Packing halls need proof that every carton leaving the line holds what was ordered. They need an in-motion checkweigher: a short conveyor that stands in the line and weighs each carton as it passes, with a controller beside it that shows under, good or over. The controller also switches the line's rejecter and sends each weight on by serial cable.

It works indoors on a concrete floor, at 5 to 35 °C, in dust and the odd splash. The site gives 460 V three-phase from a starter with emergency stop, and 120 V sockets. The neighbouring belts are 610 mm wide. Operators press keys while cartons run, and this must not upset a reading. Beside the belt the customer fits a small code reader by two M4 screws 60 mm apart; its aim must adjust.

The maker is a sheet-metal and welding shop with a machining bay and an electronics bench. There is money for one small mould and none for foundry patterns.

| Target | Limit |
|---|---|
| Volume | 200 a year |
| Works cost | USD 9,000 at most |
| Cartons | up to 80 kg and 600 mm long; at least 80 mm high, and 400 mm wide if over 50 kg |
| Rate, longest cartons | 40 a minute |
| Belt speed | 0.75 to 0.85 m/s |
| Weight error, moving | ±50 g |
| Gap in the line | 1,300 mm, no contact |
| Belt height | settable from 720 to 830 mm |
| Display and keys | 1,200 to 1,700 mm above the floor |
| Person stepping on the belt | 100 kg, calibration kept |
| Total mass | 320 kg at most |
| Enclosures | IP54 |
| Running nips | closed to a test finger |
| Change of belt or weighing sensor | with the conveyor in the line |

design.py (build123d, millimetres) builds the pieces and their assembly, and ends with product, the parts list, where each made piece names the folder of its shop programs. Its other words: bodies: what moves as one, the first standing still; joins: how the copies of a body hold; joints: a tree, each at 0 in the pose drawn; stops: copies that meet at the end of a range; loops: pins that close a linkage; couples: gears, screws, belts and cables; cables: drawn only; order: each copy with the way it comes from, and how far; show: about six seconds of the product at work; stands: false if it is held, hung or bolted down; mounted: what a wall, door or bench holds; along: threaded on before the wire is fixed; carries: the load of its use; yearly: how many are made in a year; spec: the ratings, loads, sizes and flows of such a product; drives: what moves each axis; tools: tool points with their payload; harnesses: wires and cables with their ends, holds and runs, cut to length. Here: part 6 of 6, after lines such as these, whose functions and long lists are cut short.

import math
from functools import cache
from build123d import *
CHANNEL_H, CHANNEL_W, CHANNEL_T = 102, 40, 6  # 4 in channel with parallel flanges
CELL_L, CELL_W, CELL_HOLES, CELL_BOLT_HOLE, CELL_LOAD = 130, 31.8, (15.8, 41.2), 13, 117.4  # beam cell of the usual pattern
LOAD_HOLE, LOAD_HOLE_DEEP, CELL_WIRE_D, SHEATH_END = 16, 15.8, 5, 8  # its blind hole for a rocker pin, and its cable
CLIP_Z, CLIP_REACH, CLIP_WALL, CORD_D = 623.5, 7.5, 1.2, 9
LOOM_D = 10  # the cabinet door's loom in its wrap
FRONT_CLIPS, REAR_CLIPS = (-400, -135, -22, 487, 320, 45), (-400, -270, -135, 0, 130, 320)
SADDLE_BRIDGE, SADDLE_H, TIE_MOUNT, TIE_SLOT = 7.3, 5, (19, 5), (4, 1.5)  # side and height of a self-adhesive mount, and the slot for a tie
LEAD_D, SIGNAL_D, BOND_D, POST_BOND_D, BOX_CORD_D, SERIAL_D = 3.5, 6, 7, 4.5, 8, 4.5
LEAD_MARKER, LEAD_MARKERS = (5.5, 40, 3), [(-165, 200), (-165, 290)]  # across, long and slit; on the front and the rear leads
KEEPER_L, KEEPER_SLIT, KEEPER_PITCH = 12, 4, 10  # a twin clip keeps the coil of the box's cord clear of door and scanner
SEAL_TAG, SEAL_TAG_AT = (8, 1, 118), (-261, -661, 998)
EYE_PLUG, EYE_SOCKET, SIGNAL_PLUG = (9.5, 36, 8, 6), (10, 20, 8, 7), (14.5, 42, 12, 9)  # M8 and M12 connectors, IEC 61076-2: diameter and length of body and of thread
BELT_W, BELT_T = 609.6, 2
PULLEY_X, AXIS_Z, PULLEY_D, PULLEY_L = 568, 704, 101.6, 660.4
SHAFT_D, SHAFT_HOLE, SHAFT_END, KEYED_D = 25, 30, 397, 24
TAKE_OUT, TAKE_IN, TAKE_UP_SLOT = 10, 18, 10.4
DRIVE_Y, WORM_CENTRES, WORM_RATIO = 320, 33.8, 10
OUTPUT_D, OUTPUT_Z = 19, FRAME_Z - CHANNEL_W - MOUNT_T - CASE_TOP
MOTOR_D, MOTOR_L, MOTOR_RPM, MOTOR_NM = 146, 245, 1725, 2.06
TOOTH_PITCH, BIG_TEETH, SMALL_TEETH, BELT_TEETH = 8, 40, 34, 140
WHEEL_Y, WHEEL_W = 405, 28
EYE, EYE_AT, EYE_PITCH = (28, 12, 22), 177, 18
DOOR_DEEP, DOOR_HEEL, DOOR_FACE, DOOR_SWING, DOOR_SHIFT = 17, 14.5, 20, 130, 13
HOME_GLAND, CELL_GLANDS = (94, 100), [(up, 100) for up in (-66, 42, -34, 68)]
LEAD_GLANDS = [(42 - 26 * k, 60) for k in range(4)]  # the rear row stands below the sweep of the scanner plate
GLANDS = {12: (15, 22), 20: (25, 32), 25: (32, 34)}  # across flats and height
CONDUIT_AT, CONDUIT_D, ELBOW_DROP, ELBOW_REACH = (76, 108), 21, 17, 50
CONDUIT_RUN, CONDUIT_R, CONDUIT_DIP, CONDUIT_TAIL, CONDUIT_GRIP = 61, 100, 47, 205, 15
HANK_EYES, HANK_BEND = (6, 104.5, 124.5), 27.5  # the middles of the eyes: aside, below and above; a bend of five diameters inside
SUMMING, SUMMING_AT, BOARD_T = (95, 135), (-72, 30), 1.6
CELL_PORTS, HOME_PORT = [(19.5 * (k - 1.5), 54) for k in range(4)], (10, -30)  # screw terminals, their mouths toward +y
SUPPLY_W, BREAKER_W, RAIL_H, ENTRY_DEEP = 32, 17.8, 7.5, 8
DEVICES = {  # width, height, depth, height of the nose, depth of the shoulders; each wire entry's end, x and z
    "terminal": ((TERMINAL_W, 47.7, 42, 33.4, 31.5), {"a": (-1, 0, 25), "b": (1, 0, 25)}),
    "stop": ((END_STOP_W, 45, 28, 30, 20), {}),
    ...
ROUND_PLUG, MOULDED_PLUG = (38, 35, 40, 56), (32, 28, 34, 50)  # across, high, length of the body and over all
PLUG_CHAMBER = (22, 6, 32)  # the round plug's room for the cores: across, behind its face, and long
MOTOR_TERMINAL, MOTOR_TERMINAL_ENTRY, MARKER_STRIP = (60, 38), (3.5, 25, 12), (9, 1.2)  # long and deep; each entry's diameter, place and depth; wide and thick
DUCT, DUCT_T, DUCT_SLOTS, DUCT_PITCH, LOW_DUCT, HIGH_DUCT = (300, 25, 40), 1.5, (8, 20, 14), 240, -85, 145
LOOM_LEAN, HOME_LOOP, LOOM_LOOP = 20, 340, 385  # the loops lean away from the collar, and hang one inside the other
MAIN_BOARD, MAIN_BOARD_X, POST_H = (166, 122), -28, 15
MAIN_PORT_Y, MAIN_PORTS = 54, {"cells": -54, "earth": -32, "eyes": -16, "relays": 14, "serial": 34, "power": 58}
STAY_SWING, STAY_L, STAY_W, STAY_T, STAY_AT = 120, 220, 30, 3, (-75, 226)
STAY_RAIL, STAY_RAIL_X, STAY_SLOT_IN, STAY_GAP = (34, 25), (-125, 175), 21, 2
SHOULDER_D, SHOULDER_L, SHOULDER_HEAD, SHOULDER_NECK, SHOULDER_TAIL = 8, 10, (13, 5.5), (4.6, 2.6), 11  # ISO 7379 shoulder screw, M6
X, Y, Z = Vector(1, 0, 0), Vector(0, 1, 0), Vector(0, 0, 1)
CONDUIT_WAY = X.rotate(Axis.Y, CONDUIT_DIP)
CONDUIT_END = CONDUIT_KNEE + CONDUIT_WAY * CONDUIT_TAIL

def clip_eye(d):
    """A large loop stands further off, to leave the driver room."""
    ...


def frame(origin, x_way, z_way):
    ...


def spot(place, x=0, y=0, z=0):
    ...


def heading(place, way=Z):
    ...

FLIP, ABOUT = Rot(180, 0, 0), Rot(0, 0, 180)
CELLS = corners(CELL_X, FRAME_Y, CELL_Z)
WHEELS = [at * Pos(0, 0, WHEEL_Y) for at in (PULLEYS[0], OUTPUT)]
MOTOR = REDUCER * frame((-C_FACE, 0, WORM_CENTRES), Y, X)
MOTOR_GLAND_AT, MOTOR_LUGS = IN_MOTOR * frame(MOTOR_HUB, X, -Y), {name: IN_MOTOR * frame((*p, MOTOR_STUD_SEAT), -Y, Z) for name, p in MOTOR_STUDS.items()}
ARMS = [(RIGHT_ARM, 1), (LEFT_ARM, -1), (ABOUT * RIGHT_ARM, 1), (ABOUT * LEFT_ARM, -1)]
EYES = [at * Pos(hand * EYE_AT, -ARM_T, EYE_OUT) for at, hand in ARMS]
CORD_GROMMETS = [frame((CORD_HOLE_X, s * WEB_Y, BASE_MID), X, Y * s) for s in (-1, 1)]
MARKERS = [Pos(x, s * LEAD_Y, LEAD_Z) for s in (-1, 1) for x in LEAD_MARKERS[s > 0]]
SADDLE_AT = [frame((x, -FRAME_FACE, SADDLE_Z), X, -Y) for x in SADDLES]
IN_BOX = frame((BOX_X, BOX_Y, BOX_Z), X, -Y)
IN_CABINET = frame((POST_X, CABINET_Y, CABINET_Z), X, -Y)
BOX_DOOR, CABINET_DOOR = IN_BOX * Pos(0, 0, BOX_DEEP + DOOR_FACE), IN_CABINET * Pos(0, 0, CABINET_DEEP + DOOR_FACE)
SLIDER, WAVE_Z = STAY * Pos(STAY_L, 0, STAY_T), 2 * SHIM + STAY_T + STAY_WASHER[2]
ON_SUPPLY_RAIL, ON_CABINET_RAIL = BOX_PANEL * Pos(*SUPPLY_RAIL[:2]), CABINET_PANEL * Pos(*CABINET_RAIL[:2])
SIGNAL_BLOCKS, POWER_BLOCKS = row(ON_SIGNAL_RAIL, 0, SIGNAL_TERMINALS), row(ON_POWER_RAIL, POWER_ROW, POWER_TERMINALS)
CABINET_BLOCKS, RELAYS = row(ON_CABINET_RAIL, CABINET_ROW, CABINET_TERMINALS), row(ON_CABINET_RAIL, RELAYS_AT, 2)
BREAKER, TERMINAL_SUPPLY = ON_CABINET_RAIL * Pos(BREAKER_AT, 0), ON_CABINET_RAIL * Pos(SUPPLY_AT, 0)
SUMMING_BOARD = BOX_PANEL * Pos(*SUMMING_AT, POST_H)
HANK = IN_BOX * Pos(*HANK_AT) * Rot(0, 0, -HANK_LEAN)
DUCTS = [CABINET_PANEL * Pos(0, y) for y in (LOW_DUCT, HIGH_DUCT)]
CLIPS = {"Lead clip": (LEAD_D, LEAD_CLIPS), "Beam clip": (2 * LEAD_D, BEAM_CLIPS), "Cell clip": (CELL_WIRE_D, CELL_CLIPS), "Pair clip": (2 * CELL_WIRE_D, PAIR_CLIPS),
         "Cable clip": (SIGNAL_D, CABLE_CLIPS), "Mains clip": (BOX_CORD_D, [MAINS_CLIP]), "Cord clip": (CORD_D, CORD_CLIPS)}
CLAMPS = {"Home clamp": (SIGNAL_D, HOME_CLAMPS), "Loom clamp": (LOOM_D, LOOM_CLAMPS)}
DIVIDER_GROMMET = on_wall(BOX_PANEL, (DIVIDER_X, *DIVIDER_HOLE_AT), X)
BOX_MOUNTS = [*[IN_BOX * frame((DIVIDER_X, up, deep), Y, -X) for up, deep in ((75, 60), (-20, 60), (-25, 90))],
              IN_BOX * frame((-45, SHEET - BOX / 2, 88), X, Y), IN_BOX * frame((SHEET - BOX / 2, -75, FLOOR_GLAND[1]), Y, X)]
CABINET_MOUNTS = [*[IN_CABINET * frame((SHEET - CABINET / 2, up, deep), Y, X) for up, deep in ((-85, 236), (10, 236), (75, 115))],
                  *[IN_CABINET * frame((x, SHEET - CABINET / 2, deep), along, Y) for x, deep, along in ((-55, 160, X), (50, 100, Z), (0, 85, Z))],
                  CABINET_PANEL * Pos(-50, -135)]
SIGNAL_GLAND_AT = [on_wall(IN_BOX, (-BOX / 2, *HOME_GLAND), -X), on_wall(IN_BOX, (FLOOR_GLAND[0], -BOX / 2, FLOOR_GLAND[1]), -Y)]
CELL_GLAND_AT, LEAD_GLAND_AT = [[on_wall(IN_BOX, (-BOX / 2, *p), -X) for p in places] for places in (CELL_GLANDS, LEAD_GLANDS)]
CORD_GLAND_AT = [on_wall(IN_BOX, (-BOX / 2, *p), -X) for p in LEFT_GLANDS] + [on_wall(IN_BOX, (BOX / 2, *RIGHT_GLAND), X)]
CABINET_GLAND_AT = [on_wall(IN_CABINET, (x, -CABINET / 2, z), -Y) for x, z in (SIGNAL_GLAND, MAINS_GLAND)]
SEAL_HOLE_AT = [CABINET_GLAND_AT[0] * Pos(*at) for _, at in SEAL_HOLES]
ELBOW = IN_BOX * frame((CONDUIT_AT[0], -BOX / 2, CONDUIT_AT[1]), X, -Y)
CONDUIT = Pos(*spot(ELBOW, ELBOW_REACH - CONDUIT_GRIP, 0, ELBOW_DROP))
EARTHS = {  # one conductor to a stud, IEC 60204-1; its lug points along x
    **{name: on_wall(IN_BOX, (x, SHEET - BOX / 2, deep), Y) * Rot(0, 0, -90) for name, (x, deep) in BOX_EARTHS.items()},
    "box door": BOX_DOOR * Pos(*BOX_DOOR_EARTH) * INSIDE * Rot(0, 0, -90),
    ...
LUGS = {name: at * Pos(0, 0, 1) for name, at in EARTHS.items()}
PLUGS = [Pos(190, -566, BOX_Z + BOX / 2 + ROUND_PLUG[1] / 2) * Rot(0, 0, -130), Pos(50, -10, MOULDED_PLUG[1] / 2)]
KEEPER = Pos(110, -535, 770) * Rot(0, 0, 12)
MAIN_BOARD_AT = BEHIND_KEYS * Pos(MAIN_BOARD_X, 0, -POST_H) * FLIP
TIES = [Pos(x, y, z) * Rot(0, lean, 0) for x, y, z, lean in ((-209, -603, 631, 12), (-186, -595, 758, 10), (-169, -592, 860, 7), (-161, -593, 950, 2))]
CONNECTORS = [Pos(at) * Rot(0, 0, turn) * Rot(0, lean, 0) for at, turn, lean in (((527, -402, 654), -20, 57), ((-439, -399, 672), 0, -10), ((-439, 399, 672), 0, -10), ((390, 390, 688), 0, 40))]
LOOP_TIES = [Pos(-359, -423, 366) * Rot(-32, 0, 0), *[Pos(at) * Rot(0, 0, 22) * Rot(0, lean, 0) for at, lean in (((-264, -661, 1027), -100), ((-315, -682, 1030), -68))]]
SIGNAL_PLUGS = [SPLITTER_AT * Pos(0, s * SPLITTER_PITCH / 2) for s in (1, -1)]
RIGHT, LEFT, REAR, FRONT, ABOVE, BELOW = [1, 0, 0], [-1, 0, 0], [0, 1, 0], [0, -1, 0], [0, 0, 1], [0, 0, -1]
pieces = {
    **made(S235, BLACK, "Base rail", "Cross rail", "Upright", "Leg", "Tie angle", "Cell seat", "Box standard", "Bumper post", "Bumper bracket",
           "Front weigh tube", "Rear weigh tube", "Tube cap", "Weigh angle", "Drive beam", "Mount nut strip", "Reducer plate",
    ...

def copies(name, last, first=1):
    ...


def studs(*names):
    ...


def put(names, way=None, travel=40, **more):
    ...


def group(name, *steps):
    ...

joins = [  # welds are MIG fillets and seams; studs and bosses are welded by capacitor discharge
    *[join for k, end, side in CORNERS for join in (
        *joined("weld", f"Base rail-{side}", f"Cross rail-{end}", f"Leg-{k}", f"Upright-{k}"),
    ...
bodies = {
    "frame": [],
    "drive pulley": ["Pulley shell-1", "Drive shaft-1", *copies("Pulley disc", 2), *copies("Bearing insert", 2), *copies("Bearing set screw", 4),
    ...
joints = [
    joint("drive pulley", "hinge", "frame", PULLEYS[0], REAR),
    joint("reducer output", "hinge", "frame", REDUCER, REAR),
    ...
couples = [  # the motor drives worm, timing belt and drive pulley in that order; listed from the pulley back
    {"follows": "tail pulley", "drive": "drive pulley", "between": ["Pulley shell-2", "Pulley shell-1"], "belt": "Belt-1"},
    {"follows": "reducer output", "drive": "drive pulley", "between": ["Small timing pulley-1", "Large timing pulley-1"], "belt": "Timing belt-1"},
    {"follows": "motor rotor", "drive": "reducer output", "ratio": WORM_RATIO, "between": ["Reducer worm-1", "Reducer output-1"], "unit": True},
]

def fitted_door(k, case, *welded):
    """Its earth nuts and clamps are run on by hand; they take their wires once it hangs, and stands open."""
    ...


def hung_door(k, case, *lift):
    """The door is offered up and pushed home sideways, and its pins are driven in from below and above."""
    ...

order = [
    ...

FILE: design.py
    *hung_door(2, "Cabinet", [0, 0, SHOULDER_L + SHOULDER_HEAD[1] - STAY_GAP + 0.5]),
    group("box door", *fitted_door(1, "Box", *copies("Box door bar", 2)), put("Document pocket-1", REAR)), *hung_door(1, "Box"),
]


# ======== Wiring
CELL_CORES = {"EXC+": "green", "SIG+": "white", "SIG-": "red", "EXC-": "black", "SCREEN": "yellow"}  # each drain wire is sleeved, and ends like a core
HOME_CORES = {"EXC+": "white", "SEN+": "yellow", "SIG+": "green", "SCREEN": "orange", "SIG-": "black", "SEN-": "red", "EXC-": "blue"}
HOME_NETS = ["EXC+>+10V", "EXC+>SEN+", "SIG+", "HOME_SCREEN>SCREEN", "SIG-", "EXC->SEN-", "EXC->GND"]  # as named on the Summing board and on the Main board
SCREEN_POLES = ["SCREEN"] * 2
EYE_CORES = {"ENTRY": "black", "EXIT": "white", "COMMON": "blue"}
SERIAL_CORES = {"SEND": "red", "RECEIVE": "white", "GND": "black"}
RELAY_CORES = {"COIL1+": "brown", "COIL1-": "violet", "COIL2+": "brown", "COIL2-": "grey"}
MAINS_CORES, MOTOR_CORES = {"L": "black", "N": "white", "PE": "green"}, {"U": "red", "V": "white", "W": "black", "PE": "green"}
FEEDER_CORES = {"U": "brown", "V": "orange", "W": "yellow", "PE": "green-yellow"}
SENSOR_CORES = [("EYE24V", 1, "brown"), ("COMMON", 3, "blue")]  # pins and colours of IEC 60947-5-2; a receiver's output is pin 4, black
SIGNAL_CORES = [("EYE24V", 1, "brown", 8, 12), ("EXIT", 2, "white", 6, 6), ("COMMON", 3, "blue", 2, 7), ("ENTRY", 4, "black", 5, 5)]  # M12 pin, signal terminal, cabinet terminal
MOTOR_A, MAINS_A, BOARD_A, BRIDGE_A, EYE_A, COIL_A, CONTACT_A = 1.1, 0.5, 0.2, 0.026, 0.025, 0.009, 6


def on(place, *points):
    return [spot(place, *p) for p in points]


def node(name, place, way=Z, key="along", **what):
    """An end or a hold at the origin of a place."""
    return {"name": name, **what, "at": spot(place), key: heading(place, way)}


def end(name, copy, by, place, way=Z, **more):
    return node(name, place, way, "out", on=copy, by=by, **more)


def held(copy, place, way=Z, **more):
    return node(copy.lower(), place, way, by=copy, **more)


def gland(copy, place, d=12, **more):
    """Grips in its dome."""
    return held(copy, place * Pos(0, 0, 0.75 * GLANDS[d][1]), **more)


def clips(name):
    d, places = {**CLIPS, **CLAMPS}[name]
    return [held(f"{name}-{k}", at * Pos(0, *clip_eye(d)), X) for k, at in enumerate(places, 1)]


def tied(case, k, d):
    place = {"Box": BOX_MOUNTS, "Cabinet": CABINET_MOUNTS}[case][k - 1]
    return node(f"{case.lower()} mount-{k}", place * Pos(0, 0, TIE_MOUNT[1] + d / 2), X, tie=f"{case} tie mount-{k}")


def marker(k, way=1):
    return on(MARKERS[k], *[(s * way * LEAD_MARKER[1] / 2, 0, 0) for s in (-1, 1)])


def strip(name, place, point, way, **more):
    return node(f"{name} strip", place * Pos(*point), way, by="strip", **more)


def ring(stud, **more):
    return end(f"{stud} stud", studs(stud)[0], "ring M6", LUGS[stud], X, row=heading(LUGS[stud]), **more)


def port(board, ref):
    return {"name": f"{board.lower()} {ref}", "board": f"{board} board-1", "ref": ref, "out": heading({"Summing": SUMMING_BOARD, "Main": MAIN_BOARD_AT}[board], Y)}


def entry(copy, device, pole, **more):
    """A ferrule in a wire entry of a device on a rail."""
    high, (side, x, z) = next((sizes[1], entries[pole]) for sizes, entries in DEVICES.values() if pole in entries)
    return end(f"{copy.lower()} {pole}", copy, "ferrule", device * Pos(x, side * high / 2, z), Y * side, **more)


def push_in(k, side):
    """A ferrule in the feeder's (1) or the motor's (-1) side of the row of spring terminals."""
    copy = [*copies("Power terminal", 3), *copies("Earth terminal", 2)][k]
    return end(copy.lower(), copy, "ferrule", POWER_BLOCKS[k] * Pos(0, side * MOTOR_TERMINAL_ENTRY[1], RAIL_H + MOTOR_TERMINAL[1]))


def before(stop, far):
    """The point from which a wire runs straight into an end or a hold."""
    return [round(at + far * way, 3) for at, way in zip(stop["at"], stop.get("out") or stop["along"])]


def free_length(first, points, last):
    """That of a smooth curve through the points."""
    through = [Vector(*p) for p in (before(first, 11 * ("row" in first)), *points, before(last, 11 * ("row" in last)))]  # a ring takes up 11
    ways = [Vector(*(stop.get("out") or stop["along"])) for stop in (first, last)]
    ways = [way * math.copysign(1, way.dot(b - a)) for way, (a, b) in zip(ways, (through[:2], through[-2:]))]
    return round(Edge.make_spline(through, ways, scale=False).length)


def hung(*via, **more):
    """A run that finds its own shape between its ends and holds."""
    stops, run = [k for k, stop in enumerate(via) if isinstance(stop, dict)], [via[0]]
    for a, b in zip(stops, stops[1:]):
        run += [] if isinstance(via[a + 1], int) else [free_length(via[a], via[a + 1:b], via[b])]
        run += via[a + 1:b + 1]
    return {"via": run, **more}


def dressed(*via, **more):
    """A run that is bent by hand at its points, and cut to suit."""
    return {"via": [part for stop in via for part in ([stop, 0] if isinstance(stop, dict) else [stop])][:-1], "dressed": True, **more}


def wire(net, first, last, kind, amps=0, pins=(1, 1)):
    return [net, f"{first['name']}.{pins[0]}", f"{last['name']}.{pins[1]}", kind] + [amps] * (amps > 0 and net not in ("PE", "SCREEN"))


def core(net, kind, amps, *via, pins=(1, 1)):
    """A wire with a dressed run of its own."""
    return [dressed(*via), wire(net, via[0], via[-1], kind, amps, pins)]


def cable(kind, d, first, last, cores, amps):
    return {"kind": kind, "d": d, "from": first["name"], "to": last["name"],
            "cores": [[net, str(pin), str(pin), colour] + [amps] * (not net.endswith(("PE", "SCREEN"))) for net, pin, colour, *_ in cores]}


def numbered(cores):
    return [(net, pin, colour) for pin, (net, colour) in enumerate(cores.items(), 1)]

def harness(name, after, *parts):
    """Sorts runs, wires and cables, and gathers the ends and holds that the runs name."""
    runs = [part for part in parts if "via" in part]
    stops = {stop["name"]: {key: value for key, value in stop.items() if key != "name"} for run in runs for stop in run["via"] if isinstance(stop, dict)}
    ends = {key: stop for key, stop in stops.items() if "along" not in stop or stop.get("by") == "strip"}
    return {"name": name, "after": after, "ends": ends, "holds": {key: stop for key, stop in stops.items() if key not in ends},
            "runs": [{**run, "via": [stop["name"] if isinstance(stop, dict) else stop for stop in run["via"]]} for run in runs],
            "wires": [part for part in parts if isinstance(part, list)], "cables": [part for part in parts if "kind" in part]}


def earth_wire(name, after, size, *via):
    return harness(name, after, hung(*via), wire("PE", via[0], via[-1], f"{size} green-yellow flex"))


# ---- Load cells
CELL_RISES = [[(-10, -340, 372), (35, -372, 400), (48, -450, 402), (62, -505, 409)], [(-20, -340, 374), (20, -368, 408), (38, -430, 448), (56, -500, 502)],
              [(95, -338, 370), (60, -375, 406), (56, -455, 426), (68, -508, 440)], [(90, -336, 380), (48, -366, 428), (44, -450, 480), (60, -515, 528)]]
HANK_ENTRIES = [[(-112, -66, 100), (-84, -104, 109)], [(-111, 42, 100)], [(-116, -34, 100), (-84, -104, 115)], [(-117, 68, 100)]]
HANK_LAYERS = (0, 3, 1, 2)  # from the back


def hank_eye(upper, outer, deep):
    """The corners of the way clockwise round an eye, from one strand into the next."""
    s, aside = -1 if upper else 1, CELL_WIRE_D * (outer + 0.5)
    eye = HANK * Pos(s * HANK_EYES[0], -s * HANK_EYES[1 + upper], deep) * Rot(0, 0, 180 * upper)
    corners = [spot(eye * Rot(0, 0, 34 - 53.5 * k), 1.12 * (HANK_BEND + CELL_WIRE_D * outer)) for k in range(5)]
    return [spot(eye, aside + CELL_WIRE_D * upper - HANK_EYES[0], 33 + 3 * outer), *corners, spot(eye, -aside - HANK_EYES[0], 45)]


def cell_cable(k, lead, last_clip):
    """The cable belongs to the cell's calibration and is never shortened: it spirals inward in the hank, and leaves through the upper eye."""
    layer, board = HANK_LAYERS[k], port("Summing", f"J{k + 2}")
    deep, x = CELL_WIRE_D * (layer - 1.5), SUMMING_AT[0] + CELL_PORTS[k][0]
    spiral = [p for outer in (1, 0) for upper in (1, 0) for p in hank_eye(upper, outer, deep)][2 if CELL_GLANDS[k][0] > 0 else 9:]
    turn = spot(HANK, -CELL_WIRE_D / 2, 138 + deep, deep)
    mouth = spot(IN_BOX, x, 130, 66)
    way_in, sheath = gland(f"Cell gland-{k + 1}", CELL_GLAND_AT[k]), strip(f"cell-{k + 1}", Pos(), mouth, (Vector(*mouth) - Vector(*turn)).normalized())
    cores = [(net.replace("SIG", f"CELL{k + 1}"), pin, colour) for net, pin, colour in numbered(CELL_CORES)]
    return [hung(last_clip, *CELL_RISES[k], way_in), dressed(way_in, *on(IN_BOX, *HANK_ENTRIES[k]), *spiral, turn, sheath),
            dressed(sheath, spot(IN_BOX, x, 126, 36), board), cable("4x0.25 screened black cable", CELL_WIRE_D, lead, sheath, cores, BRIDGE_A),
            *[wire(net, sheath, board, f"0.25 mm2 {colour}", BRIDGE_A, (pin, pin)) for net, pin, colour in cores]]


def cell_pair(name, n):
    """The cells of the tail (0) or head (1) end; their cables stay on the fixed base."""
    s, (front, rear) = 2 * n - 1, [end(f"cell-{k + 1}", f"Load cell-{k + 1}", "lead", CELLS[k] * Pos(0, 0, CELL_W / 2), -X) for k in (2 * n, 2 * n + 1)]
    along_rail = clips("Pair clip")[3 * n:3 * n + 3]
    return harness(name, "Motor lid screw-1", hung(front, (s * 387, -364, 510), (s * 380, -338, 420), (s * 360, -337, 368), along_rail[0]), hung(*along_rail),
                   hung(rear, (s * 386, 350, 520), (s * 392, 290, 478), *clips("Cell clip")[4 * n:4 * n + 4], (s * 425, -262, 432), (s * 365, -325, 372), along_rail[0]),
                   *cell_cable(2 * n, front, along_rail[-1]), *cell_cable(2 * n + 1, rear, along_rail[-1]))


PIGTAILS = [[(525, -384, 786), (530, -408, 738), (562, -418, 698)], [(-505, -380, 786), (-458, -396, 742)], [(-470, 376, 783), (-448, 390, 745)], [(470, 374, 783), (438, 385, 750)]]
IN_THE_BOX = {"after": "Panel screw-1"}


def sensor_cores(k):
    return SENSOR_CORES + [(("ENTRY", "EXIT")[k % 2], 4, "black")] * (k > 1)


def pigtail(k):
    hand = ARMS[k][1]
    eye = end("eye", f"Eye {('sender', 'receiver')[k // 2]}-{k % 2 + 1}", "lead", EYES[k] * Pos(-hand * EYE[0] / 2, -EYE[1] / 2), X * -hand)
    plug = end("plug", f"Eye socket-{k + 1}", "M8 4", CONNECTORS[k] * Pos(0, 0, EYE_PLUG[1]), drawn=f"Eye plug-{k + 1}")
    return harness(f"Eye pigtail {k + 1}", f"Eye plug-{k + 1}", hung(eye, *PIGTAILS[k], plug), cable("3x0.25 PUR sensor cable", LEAD_D, eye, plug, sensor_cores(k), EYE_A))


def eye_socket(k):
    return end(f"socket-{k + 1}", f"Eye plug-{k + 1}", "M8 4", CONNECTORS[k] * FLIP * Pos(0, 0, EYE_SOCKET[1]), drawn=f"Eye socket-{k + 1}", after=f"Eye plug-{k + 1}")


def eye_lead(k, last_clip, *loop):
    """Hangs slack from the weighed side to its gland. Signal terminals 1 to 4 are bridged as 0 V and 7 to 10 as 24 V; 5 and 6 take the receivers' outputs."""
    (up, deep), x = LEAD_GLANDS[k], -118 - 5 * k
    way_in, sheath = gland(f"Lead gland-{k + 1}", LEAD_GLAND_AT[k], **IN_THE_BOX), strip(f"lead-{k + 1}", IN_BOX, (x, -28 - 8 * k, deep), -Y)
    terminals = [entry(f"Signal terminal-{n}", SIGNAL_BLOCKS[n - 1], "b", **IN_THE_BOX) for n in (10 - k, 4 - k, 3 + k)]
    return [hung(last_clip, *loop, way_in), dressed(way_in, spot(IN_BOX, x, up, deep), sheath), cable("3x0.25 PUR sensor cable", LEAD_D, eye_socket(k), sheath, sensor_cores(k), EYE_A),
            *[part for (net, pin, colour), to in zip(sensor_cores(k), terminals) for part in core(net, f"0.25 mm2 {colour}", EYE_A, sheath, before(to, 14 + 5 * k), to, pins=(pin, 1))]]


def sender_leads():
    left, right = clips("Lead clip")[:3], clips("Lead clip")[3:len(FRONT_CLIPS)]
    saddle = node("saddle", SADDLE_AT[0] * Pos(0, SADDLE_BRIDGE, SADDLE_H + LEAD_D / 2), X, tie="Cable saddle-1")
    return harness("Sender leads", "Eye socket-1", hung(eye_socket(0), 28, right[0], saddle, right[1], *marker(1, -1), right[2]), hung(eye_socket(1), 46, left[0], *marker(0), *left[1:]),
                   *eye_lead(0, right[-1], (16, -393, 605), (16, -396, 520), (34, -430, 488), (66, -474, 508)), *eye_lead(1, left[-1], (6, -393, 605), (6, -396, 510), (26, -430, 468), (64, -474, 484)))


def receiver_leads():
    (*left, right), beam = clips("Lead clip")[len(FRONT_CLIPS):], clips("Beam clip")
    return harness("Receiver leads", "Eye socket-3", hung(eye_socket(2), 46, *left[:2], *marker(2), *left[2:], (166, 398, 612), (172, 394, 572), beam[0]),
                   hung(eye_socket(3), right, *marker(3, -1), (212, 398, 616), (178, 398, 570), beam[0]), hung(*beam),
                   *eye_lead(2, beam[-1], (160, -352, 535), (110, -385, 455), (62, -440, 440), (72, -474, 460)), *eye_lead(3, beam[-1], (162, -350, 525), (115, -380, 435), (66, -438, 418), (74, -474, 436)))


# ---- Power in the junction box
def box_cord():
    plug = end("plug", "Mains plug-1", "screw", PLUGS[0] * Pos(-PLUG_CHAMBER[1], 0), -X)
    cord_grip = held("Mains plug-1", PLUGS[0] * Pos(-sum(ROUND_PLUG[2:]) / 2, 0), -X)
    sheath, earth = strip("cord", IN_BOX, (-18, -144, 88), X), ring("box mains")
    live, neutral = [entry("Eye supply-1", ON_SUPPLY_RAIL, pole) for pole in "LN"]
    lower, upper = [node(f"keeper eye-{k}", KEEPER * Pos(0, 0, s * KEEPER_PITCH / 2), X, by="Cord keeper-1") for k, s in ((1, -1), (2, 1))]
    return harness("Box cord", "Mains plug-1",
                   hung(plug, 40, cord_grip, (246, -498, 676), (232, -500, 730), (178, -518, 760), lower,
                        (70, -553, 762), (58, -592, 756), (88, -639, 748), (149, -655, 744), (204, -630, 750), (219, -581, 762), (178, -535, 773), upper,
                        (44, -546, 762), (-11, -545, 700), (-35, -532, 600), (-60, -508, 510), (-105, -470, 450), (-160, -415, 410), (-165, -380, 362), *clips("Mains clip"), (-10, -420, 360), (45, -488, 368),
                        gland("Cord gland-1", CORD_GLAND_AT[0], 20), spot(CORD_GLAND_AT[0], z=-10), tied("Box", 4, BOX_CORD_D), sheath),
                   cable("3x0.82 black cord", BOX_CORD_D, plug, sheath, numbered(MAINS_CORES), MAINS_A),
                   *core("L", "AWG18 black", MAINS_A, sheath, before(live, 13), live), *core("N", "AWG18 white", MAINS_A, sheath, before(neutral, 16), neutral, pins=(2, 1)),
                   *core("PE", "AWG18 green", 0, sheath, *on(IN_BOX, (20, -150, 88), (50, -150, 57)), earth, pins=(3, 1)))


def eye_supply():
    pair, mount = node("pair", DIVIDER_GROMMET * Pos(0, 0, 12)), tied("Box", 3, 4)
    parts = [dressed(pair, spot(DIVIDER_GROMMET, z=-12), mount)]
    for net, colour, pole, n, out in (("EYE24V", "brown", "+", 7, 20), ("COMMON", "blue", "-", 1, 28)):
        supply, terminal = entry("Eye supply-1", ON_SUPPLY_RAIL, pole), entry(f"Signal terminal-{n}", SIGNAL_BLOCKS[n - 1], "a")
        parts += [dressed(supply, before(supply, 22), pair), dressed(mount, before(mount, -25), before(terminal, out), terminal), wire(net, supply, terminal, f"AWG18 {colour}", 4 * EYE_A)]
    return harness("Eye supply wires", "Panel screw-1", *parts)


def feeder():
    """Its loose ends go on to the line's starter."""
    mouth, rise = node("mouth", CONDUIT * frame(CONDUIT_END + CONDUIT_WAY * 20, Y, CONDUIT_WAY)), node("rise", ELBOW * Pos(0, 0, -45))
    bend = CONDUIT_RUN + CONDUIT_R * math.tan(math.radians(CONDUIT_DIP / 12))
    knee = [spot(CONDUIT * Pos(CONDUIT_RUN, 0, -CONDUIT_R) * Rot(0, CONDUIT_DIP * k / 6, 0), bend - CONDUIT_RUN, 0, CONDUIT_R) for k in range(6)]
    parts = [dressed(rise, spot(ELBOW, z=ELBOW_DROP), *knee, mouth, **{"in": "Conduit-1"})]
    for k, (net, colour) in enumerate(FEEDER_CORES.items()):
        tail = X.rotate(Axis.Y, 14 * k + 5)
        line, terminal = node(f"line {net}", Pos(*mouth["at"]) * Pos(tail * 80), -tail, "out", by="open"), push_in(k, 1)
        parts += [dressed(line, mouth), dressed(rise, before(terminal, 22 + 5 * k), terminal), wire(net, line, terminal, f"AWG14 {colour} 600 V", MOTOR_A)]
    return harness("Feeder", "Conduit connector-1", *parts)


def motor_cord():
    """Stays on the base as far as the rear rail, and hangs slack from there to the weighed motor."""
    in_box, in_motor = strip("box", CORD_GLAND_AT[2], (0, 0, -14), Z), strip("motor", MOTOR_GLAND_AT, (0, 0, -14), -Z)
    front, rear = [held(f"Cord grommet-{k}", at * Pos(0, 0, CHANNEL_T / 2)) for k, at in enumerate(CORD_GROMMETS, 1)]
    *across, last = clips("Cord clip")
    parts = [hung(in_box, gland("Power gland-1", CORD_GLAND_AT[2], 20), (501, -520, 432), (523, -515, 403), (512, -495, 368), (470, -445, 350), (412, -396, 342), front,
                  175, *across, 175, rear, (378, 400, 344), (310, 392, 349), last, (70, 392, 322), (10, 418, 290), (-22, 420, 330),
                  gland("Motor gland-1", MOTOR_GLAND_AT, 20), in_motor), cable("4x1.3 600 V cable", CORD_D, in_box, in_motor, numbered(MOTOR_CORES), MOTOR_A)]
    for k, (net, pin, colour) in enumerate(numbered(MOTOR_CORES)):
        terminal, stud = push_in(k, -1), end(f"motor {net}", "Motor case-1", "ring M4", MOTOR_LUGS[net], X, row=heading(MOTOR_LUGS[net]))
        parts += [*core(net, f"AWG16 {colour} 600 V", MOTOR_A, in_box, *on(IN_BOX, (130, -38, 101), (104, -88 + 2 * k, 86 + 4 * k)), before(terminal, 18 + 4 * k), terminal, pins=(pin, 1)),
                  *core(net, f"AWG16 {colour} 600 V", MOTOR_A, in_motor, stud, pins=(pin, 1))]
    return harness("Motor cord", "Conduit connector-1", *parts)


def box_bond():
    base, sheath = ring("base to box"), strip("bond", CORD_GLAND_AT[1], (0, 0, -11), -Z)
    return harness("Box bond", "Conduit connector-1", hung(base, (85, -385, 345), (40, -450, 400), (50, -505, 474), gland("Bond gland-1", CORD_GLAND_AT[1], 20), sheath),
                   cable("1x6 cable", BOND_D, base, sheath, [("PE", 1, "green-yellow")], 0),
                   *core("PE", "6 mm2 green-yellow", 0, sheath, *on(IN_BOX, (-128, 12, 100), (-140, -8, 128)), ring("box bond")))


# ---- From the conveyor to the controller
BUNDLE = [held(f"Cable tie-{k}", at) for k, at in enumerate(TIES, 1)]
LOOPS = [held(f"Loop tie-{k}", at) for k, at in enumerate(LOOP_TIES, 1)]
PARTING = node("parting", LOOP_TIES[0] * Pos(0, 0, -40))
SEALS = [{**gland("Cabinet gland-1", at, 25), "name": f"seal hole-{k}"} for k, at in enumerate(SEAL_HOLE_AT, 1)]
ON_THE_DOOR, DOOR_HUNG = {"body": "cabinet door"}, {"after": "Hinge pin-4"}


def hinge_clamps(name):
    on_case, on_door = clips(name)
    return on_case, on_door | DOOR_HUNG


def home_cable():
    """One length from board to board, with a loop of its own at the cabinet's hinge."""
    summing, main, way_out = port("Summing", "J1"), port("Main", "J2") | DOOR_HUNG, gland("Signal gland-1", SIGNAL_GLAND_AT[0])
    in_box, on_door = strip("home box", IN_BOX, (-62, 40, 48), -Y), strip("home door", CABINET_DOOR, (-82, 2, -28), Y.rotate(Axis.X, LOOM_LEAN), **ON_THE_DOOR)
    wall, door_clamp = hinge_clamps("Home clamp")
    cores = numbered(dict(zip(HOME_NETS, HOME_CORES.values())))
    return [dressed(summing, in_box), hung(in_box, *on(IN_BOX, (-78, 78, 62), (-118, 93, 93)), spot(SIGNAL_GLAND_AT[0], z=-10), way_out),
            hung(way_out, (0, -522, 569), (-100, -520, 560), (-150, -497, 546), clips("Cable clip")[-1], (-170, -414, 499), (-210, -393, 479), (-310, -402, 420), LOOPS[0]),
            hung(PARTING, (-372, -515, 256), (-372, -620, 228), (-335, -668, 313), (-270, -660, 410), (-232, -625, 520), BUNDLE[0]),
            hung(LOOPS[2], (-346, -703, 1064), SEALS[0], spot(SEAL_HOLE_AT[0], z=-8), tied("Cabinet", 1, SIGNAL_D), tied("Cabinet", 2, SIGNAL_D), *on(IN_CABINET, (-190, 56, 194), (-178, 22, 153)),
                 wall, HOME_LOOP, *on(IN_CABINET, (-135, -95, 150), (-100, -138, 172), (-80, -100, 208)), door_clamp, on_door), dressed(on_door, main),
            cable("6x0.25 screened dark grey cable", SIGNAL_D, in_box, on_door, cores, 4 * BRIDGE_A),
            *[wire(net.split(">")[0], summing, in_box, f"0.25 mm2 {colour}", 4 * BRIDGE_A, (pin, pin)) for net, pin, colour in cores],
            *[wire(net.split(">")[-1], on_door, main, f"0.25 mm2 {colour}", 4 * BRIDGE_A, (pin, pin)) for net, pin, colour in cores]]


def signal_cables():
    """Two M12 cordsets, which part at the splitter."""
    plugs = [end(f"signal plug-{k}", "Signal splitter-1", "M12 4", at * Pos(0, 0, SIGNAL_PLUG[1]), drawn=f"Signal plug-{k}", keyed="the ports are wired in parallel, so either plug fits either")
             for k, at in enumerate(SIGNAL_PLUGS, 1)]
    in_box, in_cabinet, way_in = strip("signal box", IN_BOX, (-20, -45, 60), -Y), strip("signal cabinet", IN_CABINET, (50, -50, 38), Y), gland("Signal gland-2", SIGNAL_GLAND_AT[1])
    parts = [hung(plugs[0], 208, (-376, -565, 248), (-364, -495, 285), PARTING),
             hung(LOOPS[0], (-352, -380, 404), (-336, -326, 390), (-305, -326, 340), *reversed(clips("Cable clip")[:-1]), (150, -338, 312), (160, -365, 272), (150, -425, 262), way_in),
             dressed(way_in, spot(SIGNAL_GLAND_AT[1], z=-25), tied("Box", 5, SIGNAL_D), *on(IN_BOX, (-145, -48, 30), (-104, -4, 58), (-84, 40, 80), (-44, 140, 100), (-20, 140, 60)), tied("Box", 1, SIGNAL_D), tied("Box", 2, SIGNAL_D), in_box),
             hung(plugs[1], (-376, -626, 258), (-355, -642, 318), (-317, -644, 430), (-262, -620, 539), BUNDLE[0]),
             hung(BUNDLE[3], (-172, -606, 1006), (-205, -630, 1042), (-270, -662, 1046), (-320, -688, 1057), (-346, -705, 1088), SEALS[1],
                  *on(IN_CABINET, (-140, -192, 201), (-116, -166, 180)), tied("Cabinet", 4, SIGNAL_D), spot(IN_CABINET, 25, -193, 152), tied("Cabinet", 5, SIGNAL_D)),
             dressed(tied("Cabinet", 5, SIGNAL_D), spot(IN_CABINET, 50, -193, 38), in_cabinet),
             *[cable("4x0.34 yellow PUR cable", SIGNAL_D, plug, sheath, SIGNAL_CORES, EYE_A) for plug, sheath in zip(plugs, (in_box, in_cabinet))]]
    for net, pin, colour, m, n in SIGNAL_CORES:
        for sheath, to in ((in_box, entry(f"Signal terminal-{m}", SIGNAL_BLOCKS[m - 1], "a")), (in_cabinet, entry(f"Cabinet terminal-{n}", CABINET_BLOCKS[n - 1], "a"))):
            parts += core(net, f"0.34 mm2 {colour}", EYE_A, sheath, before(to, 22), to, pins=(pin, 1))
    return parts


def cabinet_cord():
    plug, sheath = end("mains plug", "Cabinet mains plug-1", "mould", PLUGS[1] * Pos(-MOULDED_PLUG[3], 0), -X), strip("cord", CABINET_MOUNTS[6], (-12, 0, TIE_MOUNT[1] + CORD_D / 2), -X)
    live, neutral = entry("Breaker-1", BREAKER, "line"), entry("Terminal supply-1", TERMINAL_SUPPLY, "N")
    return [hung(plug, (-50, -60, 25), (-100, -320, 185), (-168, -510, 365), (-220, -594, 525), BUNDLE[0]),
            hung(BUNDLE[3], (-162, -612, 1012), (-196, -688, 1068), gland("Mains gland-1", CABINET_GLAND_AT[1], 25), *on(IN_CABINET, (0, -193, 200), (0, -160, 165)), tied("Cabinet", 6, CORD_D),
                 spot(IN_CABINET, 0, -165, 34), tied("Cabinet", 7, CORD_D), sheath),
            cable("3x1.3 dark grey cord", CORD_D, plug, sheath, numbered(MAINS_CORES), MAINS_A),
            *core("L", "AWG16 black", MAINS_A, sheath, *on(IN_CABINET, (-90, -130, 33), (-90, LOW_DUCT, 36), (-110, LOW_DUCT, 36), (-110, -55, 36)), before(live, 20), live),
            *core("N", "AWG16 white", MAINS_A, sheath, *on(IN_CABINET, (-90, -128, 37), (-90, LOW_DUCT, 40), (-70, LOW_DUCT, 40), (-70, -62, 40)), before(neutral, 16), neutral, pins=(2, 1)),
            *core("PE", "AWG16 green", 0, sheath, *on(IN_CABINET, (-135, -138, 28), (-135, -196, 55), (-80, -196, 60)), ring("cabinet mains"), pins=(3, 1))]


def cabinet_bond():
    base, cabinet = ring("base to cabinet"), ring("cabinet bond")
    return [hung(base, (-372, -350, 394), (-370, -385, 402), (-366, -425, 340), (-357, -490, 197), (-326, -545, 119), (-255, -570, 81), (-173, -565, 147), (-150, -570, 300), (-215, -605, 520), BUNDLE[0]),
            hung(LOOPS[2], (-348, -698, 1062), SEALS[2], *on(IN_CABINET, (-145, -190, 196), (-154, -158, 172), (-158, -184, 128)), cabinet),
            cable("1x2.5 grey cable", POST_BOND_D, base, cabinet, [("PE", 1, "green-yellow")], 0)]


# ---- In the cabinet
def panel_wires():
    """The contacts go to the upper side of terminals 1 to 4, so that the line's cable lands from below."""
    load, (live, earth) = entry("Breaker-1", BREAKER, "load"), [entry("Terminal supply-1", TERMINAL_SUPPLY, pole) for pole in ("L", "PE")]
    low, high = [node(name, IN_CABINET * Pos(5, up, 46), Y) for name, up in (("low", 0), ("high", 65))]
    contacts = [dressed(low, high, cover="ties")]
    for n, (k, pole) in enumerate((k, pole) for k in (1, 2) for pole in ("11", "14")):
        relay, terminal = entry(f"Output relay-{k}", RELAYS[k - 1], pole), entry(f"Cabinet terminal-{n + 1}", CABINET_BLOCKS[n], "b")
        contacts += [dressed(relay, before(relay, 26 - 4 * k), before(low, 4 * k - 31), low), dressed(high, before(high, 17 + 4 * n), before(terminal, 18 + 4 * n), terminal),
                     wire(f"K{k}_{pole}", relay, terminal, "AWG18 orange", CONTACT_A)]  # orange: fed from outside, IEC 60204-1
    return [harness("Relay contacts", "Panel screw-5", *contacts),
            harness("Breaker link", "Panel screw-5", *core("L_FUSED", "AWG18 black", MAINS_A, load, before(load, 18), *on(IN_CABINET, (-91, 100, 50), (-91, -40, 70)), before(live, 18), live)),
            harness("Terminal supply earth", "Panel screw-5", *core("PE", "AWG16 green-yellow", 0, earth, before(earth, 16), *on(IN_CABINET, (-50, -62, 46), (-50, -115, 46), (-45, -196, 60)), ring("terminal supply")))]


def door_loom():
    """From the rail through the upper duct, and in spiral wrap round the hinge to the Main board."""
    forks = [node(f"duct-{k}", DUCTS[1] * Pos(x, 2, 22), X) for k, x in enumerate((-88, -46, 34), 1)]
    mouth, (wall, door_clamp) = node("duct mouth", DUCTS[1] * Pos(-DUCT[0] / 2, 2, 22), X), hinge_clamps("Loom clamp")
    in_duct, on_door = strip("serial duct", DUCTS[1], (56, 2, 22), X), strip("serial door", CABINET_DOOR, (-30, 12, -26), X, **ON_THE_DOOR)
    power, eyes, relays, serial, screen = [port("Main", f"J{n}") | DOOR_HUNG for n in (1, 3, 4, 5, 6)]
    parts = [dressed(in_duct, *forks[::-1], mouth, **{"in": "Wire duct-2"}),
             hung(mouth, spot(IN_CABINET, -186, 134, 68), tied("Cabinet", 3, LOOM_D), 98, wall, LOOM_LOOP, *on(IN_CABINET, (-128, -110, 134), (-86, -158, 158), (-66, -115, 198)), door_clamp, cover="spiral"),
             hung(door_clamp, spot(CABINET_DOOR, -59, 2, -30), on_door), dressed(on_door, spot(CABINET_DOOR, 6, 12, -22), serial), dressed(on_door, *on(CABINET_DOOR, (-22, 12, -26), (-22, 22, -12), (-58, 22, -14)), screen),
             *[dressed(door_clamp, *on(CABINET_DOOR, (-70, y, -33), (MAIN_BOARD_X + MAIN_PORTS[name], y, -22)), to, cover="twisted") for name, to, y in (("eyes", eyes, 0), ("relays", relays, -4), ("power", power, -8))],
             cable("3x0.25 screened grey cable", SERIAL_D, in_duct, on_door, numbered({**SERIAL_CORES, "SCREEN": "yellow"}), 0.01), wire("SCREEN", on_door, screen, "0.25 mm2 yellow", pins=(4, 1)),
             *[wire(net, on_door, serial, f"0.25 mm2 {colour}", 0.01, (pin, pin)) for net, pin, colour in numbered(SERIAL_CORES)],
             *core("SCREEN", "AWG18 pink", 0, screen, *on(CABINET_DOOR, (-60, 14, -20), (-72, 12, -6)), ring("home screen", **DOOR_HUNG), pins=(2, 1))]

    def drop(fork, slot, deep, to):
        """Out of a slot of the duct to the rail."""
        return dressed(fork, *on(DUCTS[1], (slot, 2, deep), (slot, -21, deep)), before(to, 12), to)

    for pin, (net, colour, pole) in enumerate((("INLET", "brown", "+"), ("GND", "blue", "-")), 1):
        supply = entry("Terminal supply-1", TERMINAL_SUPPLY, pole)
        parts += [drop(forks[0], -67 - 2 * pin, 28, supply), wire(net, supply, power, f"AWG20 {colour}", BOARD_A, (1, pin))]
    for n, (net, pin, colour) in enumerate(numbered(RELAY_CORES)):
        coil = entry(f"Output relay-{n // 2 + 1}", RELAYS[n // 2], f"A{n % 2 + 1}")
        parts += [drop(forks[1], -30 + 20 * (n // 2), 28 - 6 * (n % 2), coil), wire(net if n % 2 else "+24V", coil, relays, f"AWG22 {colour}", COIL_A, (1, pin))]
    terminals = [entry(f"Cabinet terminal-{n}", CABINET_BLOCKS[n - 1], "b") for n in range(5, 12)]
    for (net, pin, colour), to in zip(numbered(EYE_CORES), terminals):
        parts += [drop(forks[2], 50, 20 + 3 * pin, to), wire(net, to, eyes, f"AWG22 {colour}", 0.01, (1, pin))]
    for (net, pin, colour), to in zip(numbered({**SERIAL_CORES, "SCREEN": "yellow"}), terminals[3:]):
        parts += [drop(in_duct, 70 + 20 * (pin > 2), 18 + 3 * pin, to), wire(net, to, in_duct, f"0.25 mm2 {colour}", 0.01, (1, pin))]
    return harness("Door loom", "Cabinet tie mount-7", *parts)


# Supplies and loads:
#   460 V three-phase, 1.1 A: from the line's starter, which has the overload relay and the stop circuit, through the conduit
#     to power terminals 1 to 3, and by the four-core cord to the motor. The machine has no starter of its own; its two stop buttons are wired into that stop circuit on site.
#   120 V, 0.5 A: black cord to the fused Eye supply; its 24 V goes by the bridged signal terminals to two senders and two receivers, 25 mA each.
#     The receivers' outputs and 0 V go by the yellow cordsets to cabinet terminals 5 to 7, and on to the optocouplers of the Main board; the 24 V core ends on terminal 12.
#   120 V, 0.5 A: grey cord, its live core through the Breaker, to the Terminal supply; its 24 V feeds the Main board, 0.2 A.
#     The board switches the coils of both output relays, 9 mA each; their contacts end on cabinet terminals 1 to 4, for the rejecter and a beacon.
#     Its RS-232 port, which sends each weight to the line, ends on cabinet terminals 8 to 10, and that cable's screen on 11.
#   10 V, 105 mA: from the Main board by the grey home cable, with two sense cores, to the Summing board and the four 350 ohm bridges.
#   5 V, 90 mA: from the Main board through the board connector to the Key board and the Display.
#   Earth: each of the three feeds has a stud of its own in box or cabinet (the motor's by both earth terminals and their rail). Further studs lead on to both supplies,
#     both doors and the base; a slack loop of fine-stranded wire earths the weighed side, so that no current passes through the cells.
#   Screens: those of the cells go by the Summing board to a stud in the box, those of home and serial cable by the Main board to a stud on the cabinet's door; both wires are pink, IEC 60445.
#     The home cable's other end meets the box's earth through 10 nF, so that no earth current flows in it. No screen is joined to 0 V, which has 1 M and 4.7 nF to the case.
harnesses = [
    earth_wire("Weighed side earth", "Retaining nut-1", "AWG12", ring("fixed side"), *on(EARTHS["fixed side"], (66, 0, 14), (88, 0, 50), (66, 0, 88)), ring("weighed side")),
    sender_leads(), receiver_leads(), *[pigtail(k) for k in range(4)], eye_supply(), feeder(), motor_cord(), box_cord(), box_bond(),
    harness("Eye supply earth", "Panel screw-1", *core("PE", "AWG16 green-yellow", 0, entry("Eye supply-1", ON_SUPPLY_RAIL, "PE"), *on(IN_BOX, (27, -146, 74), (36, -148, 30)), ring("eye supply"))),
    harness("Power rail earth", "Panel screw-1", *core("PE", "AWG14 green-yellow", 0, push_in(4, -1), before(push_in(4, -1), 18), spot(IN_BOX, 148, -25, 68), ring("power rail"))),
    harness("Cell screen earth", "Panel screw-1", *core("SCREEN", "AWG18 pink", 0, port("Summing", "J6"), *on(IN_BOX, (-112, 12, 37), (-148, 30, 32)), ring("cell screens"), pins=(2, 1))),
    cell_pair("Tail cells", 0), cell_pair("Head cells", 1), *panel_wires(), door_loom(),
    harness("Post cables", "Signal plug-1", hung(*BUNDLE), hung(LOOPS[0], PARTING), hung(BUNDLE[3], (-178, -616, 1010), (-220, -642, 1033), *LOOPS[1:]), *home_cable(), *signal_cables(), *cabinet_cord(), *cabinet_bond()),
    earth_wire("Cabinet door earth", "Signal plug-1", "AWG14", ring("cabinet strap"), 200, *on(IN_CABINET, (-150, 175, 200), (-160, 130, 225)), ring("cabinet door", **DOOR_HUNG)),
    earth_wire("Box door earth", "Mains plug-1", "AWG10", ring("box strap"), 228, *on(IN_BOX, (-134, 52, 134), (-118, -4, 153)), ring("box door", after="Hinge pin-2")),
]
TAG_LOOP = [spot(LOOP_TIES[1], -7), *on(Pos(*SEAL_TAG_AT), (0, -2, 5), (0, 0, 0.7), (0, 2, 5)), spot(LOOP_TIES[1], -7, 1)]
TAG_CORD = {"d": 0.6, "finish": "grey rubber", "through": [["frame", p, way] for p, way in zip(TAG_LOOP, (BELOW, BELOW, REAR, ABOVE, ABOVE))]}

PULLEY_RATIO = WORM_RATIO * BIG_TEETH / SMALL_TEETH
PULLEY_NM = round(MOTOR_NM * PULLEY_RATIO * 0.85, 1)  # worm and timing belt pass on 85%
CARTON_N, CELL_N, STRAND_N, BED_FRICTION = 981, 1112, 1000, 0.3  # a 100 kg carton, a 250 lb cell, the belt stretched by 0.2%, polyester on bare steel
DRAG_NMM = round(BED_FRICTION * CARTON_N * PULLEY_D / 2, -2)

product = {
    "name": "Conveyor checkweigher with controller",
    "yearly": 200,
    "pieces": pieces,
    "bodies": bodies,
    "joins": joins,
    "joints": joints,
    "couples": couples,
    "stops": [{"joint": "take-up", "at": at, "between": ["Take-up bolt-1", "Front side rail-1"]} for at in (-TAKE_OUT, TAKE_IN)]
    + [{"joint": "box door", "at": DOOR_SWING, "between": ["Box door-1", leaf]} for leaf in copies("Box hinge pin leaf", 2)]
    + [{"joint": "cabinet door", "at": STAY_SWING, "between": ["Stay rail-1", "Stay screw-2"]}],
    "loops": [{"type": "slot", "between": ["cabinet door", "door stay"], "at": spot(SLIDER, z=STAY_GAP + STAY_T / 2), "axis": ABOVE, "along": RIGHT}],
    "drives": [{"joint": "drive pulley", "by": ["Motor case-1", "Motor shaft-1"], "rated": PULLEY_NM, "peak": 2 * PULLEY_NM, "speed": round(6 * MOTOR_RPM / PULLEY_RATIO), "brake": False}],
    "tools": [{"on": "Bed-1", "at": [0, 0, AXIS_Z + PULLEY_D / 2 + BELT_T], "payload_kg": 100}],
    "carries": [{"on": ["Bed-1"], "newtons": CARTON_N}],
    "stands": False,
    "mounted": ["Post plate-1", *copies("Foot pad", 4)],  # only the post is anchored; the conveyor stands on its pads by its weight
    "harnesses": harnesses,
    "cables": [TAG_CORD],
    "order": order,
    "show": [{"light": True, "seconds": 0.5}, {"move": {"drive pulley": 2640}, "seconds": 3, "steady": True},
             {"move": {"box latch": 90, "cabinet latch": 90}, "seconds": 0.7}, {"move": {"box door": 100, "cabinet door": STAY_SWING}, "seconds": 1.8}],
    # Volts and watts are the motor's, the controls take 120 V; the IP number holds for enclosures, cells, eyes and motor, the frame is open
    "spec": {"size": [1305, 1296, 1556], "grams": 274000, "volts": 460, "watts": 373, "ip": 54,
             "work": [{"drive": "drive pulley", "by": "motor", "out": "tail pulley", "travel": 360, "newtons": DRAG_NMM, "rated": 1000 * PULLEY_NM}],
             "loads": [{"on": "Load pin-1", "newtons": CELL_N, "way": BELOW}, {"on": "Pulley shell-2", "newtons": 2 * STRAND_N, "way": RIGHT},
                       {"joint": "drive pulley", "newton_metres": 2 * PULLEY_NM}],
             "mates": [["Motor case-1", "NEMA 56C motor", spot(MOTOR), RIGHT], ["Reducer housing-1", "NEMA 56C input"],
                       *[[copy, face, spot(wheel, z=WHEEL_W), REAR] for wheel, shaft, d, bush, pulley in zip(
                           WHEELS, ("Drive shaft-1", "Reducer output-1"), (KEYED_D, OUTPUT_D), ("Shaft bush-1", "Output bush-1"), ("Large timing pulley-1", "Small timing pulley-1"))
                         for copy, face in ((shaft, f"keyed shaft {d}"), (bush, f"keyed hub {d}"), (bush, "taper bush 1610"), (pulley, "taper hub 1610"))]]},
}
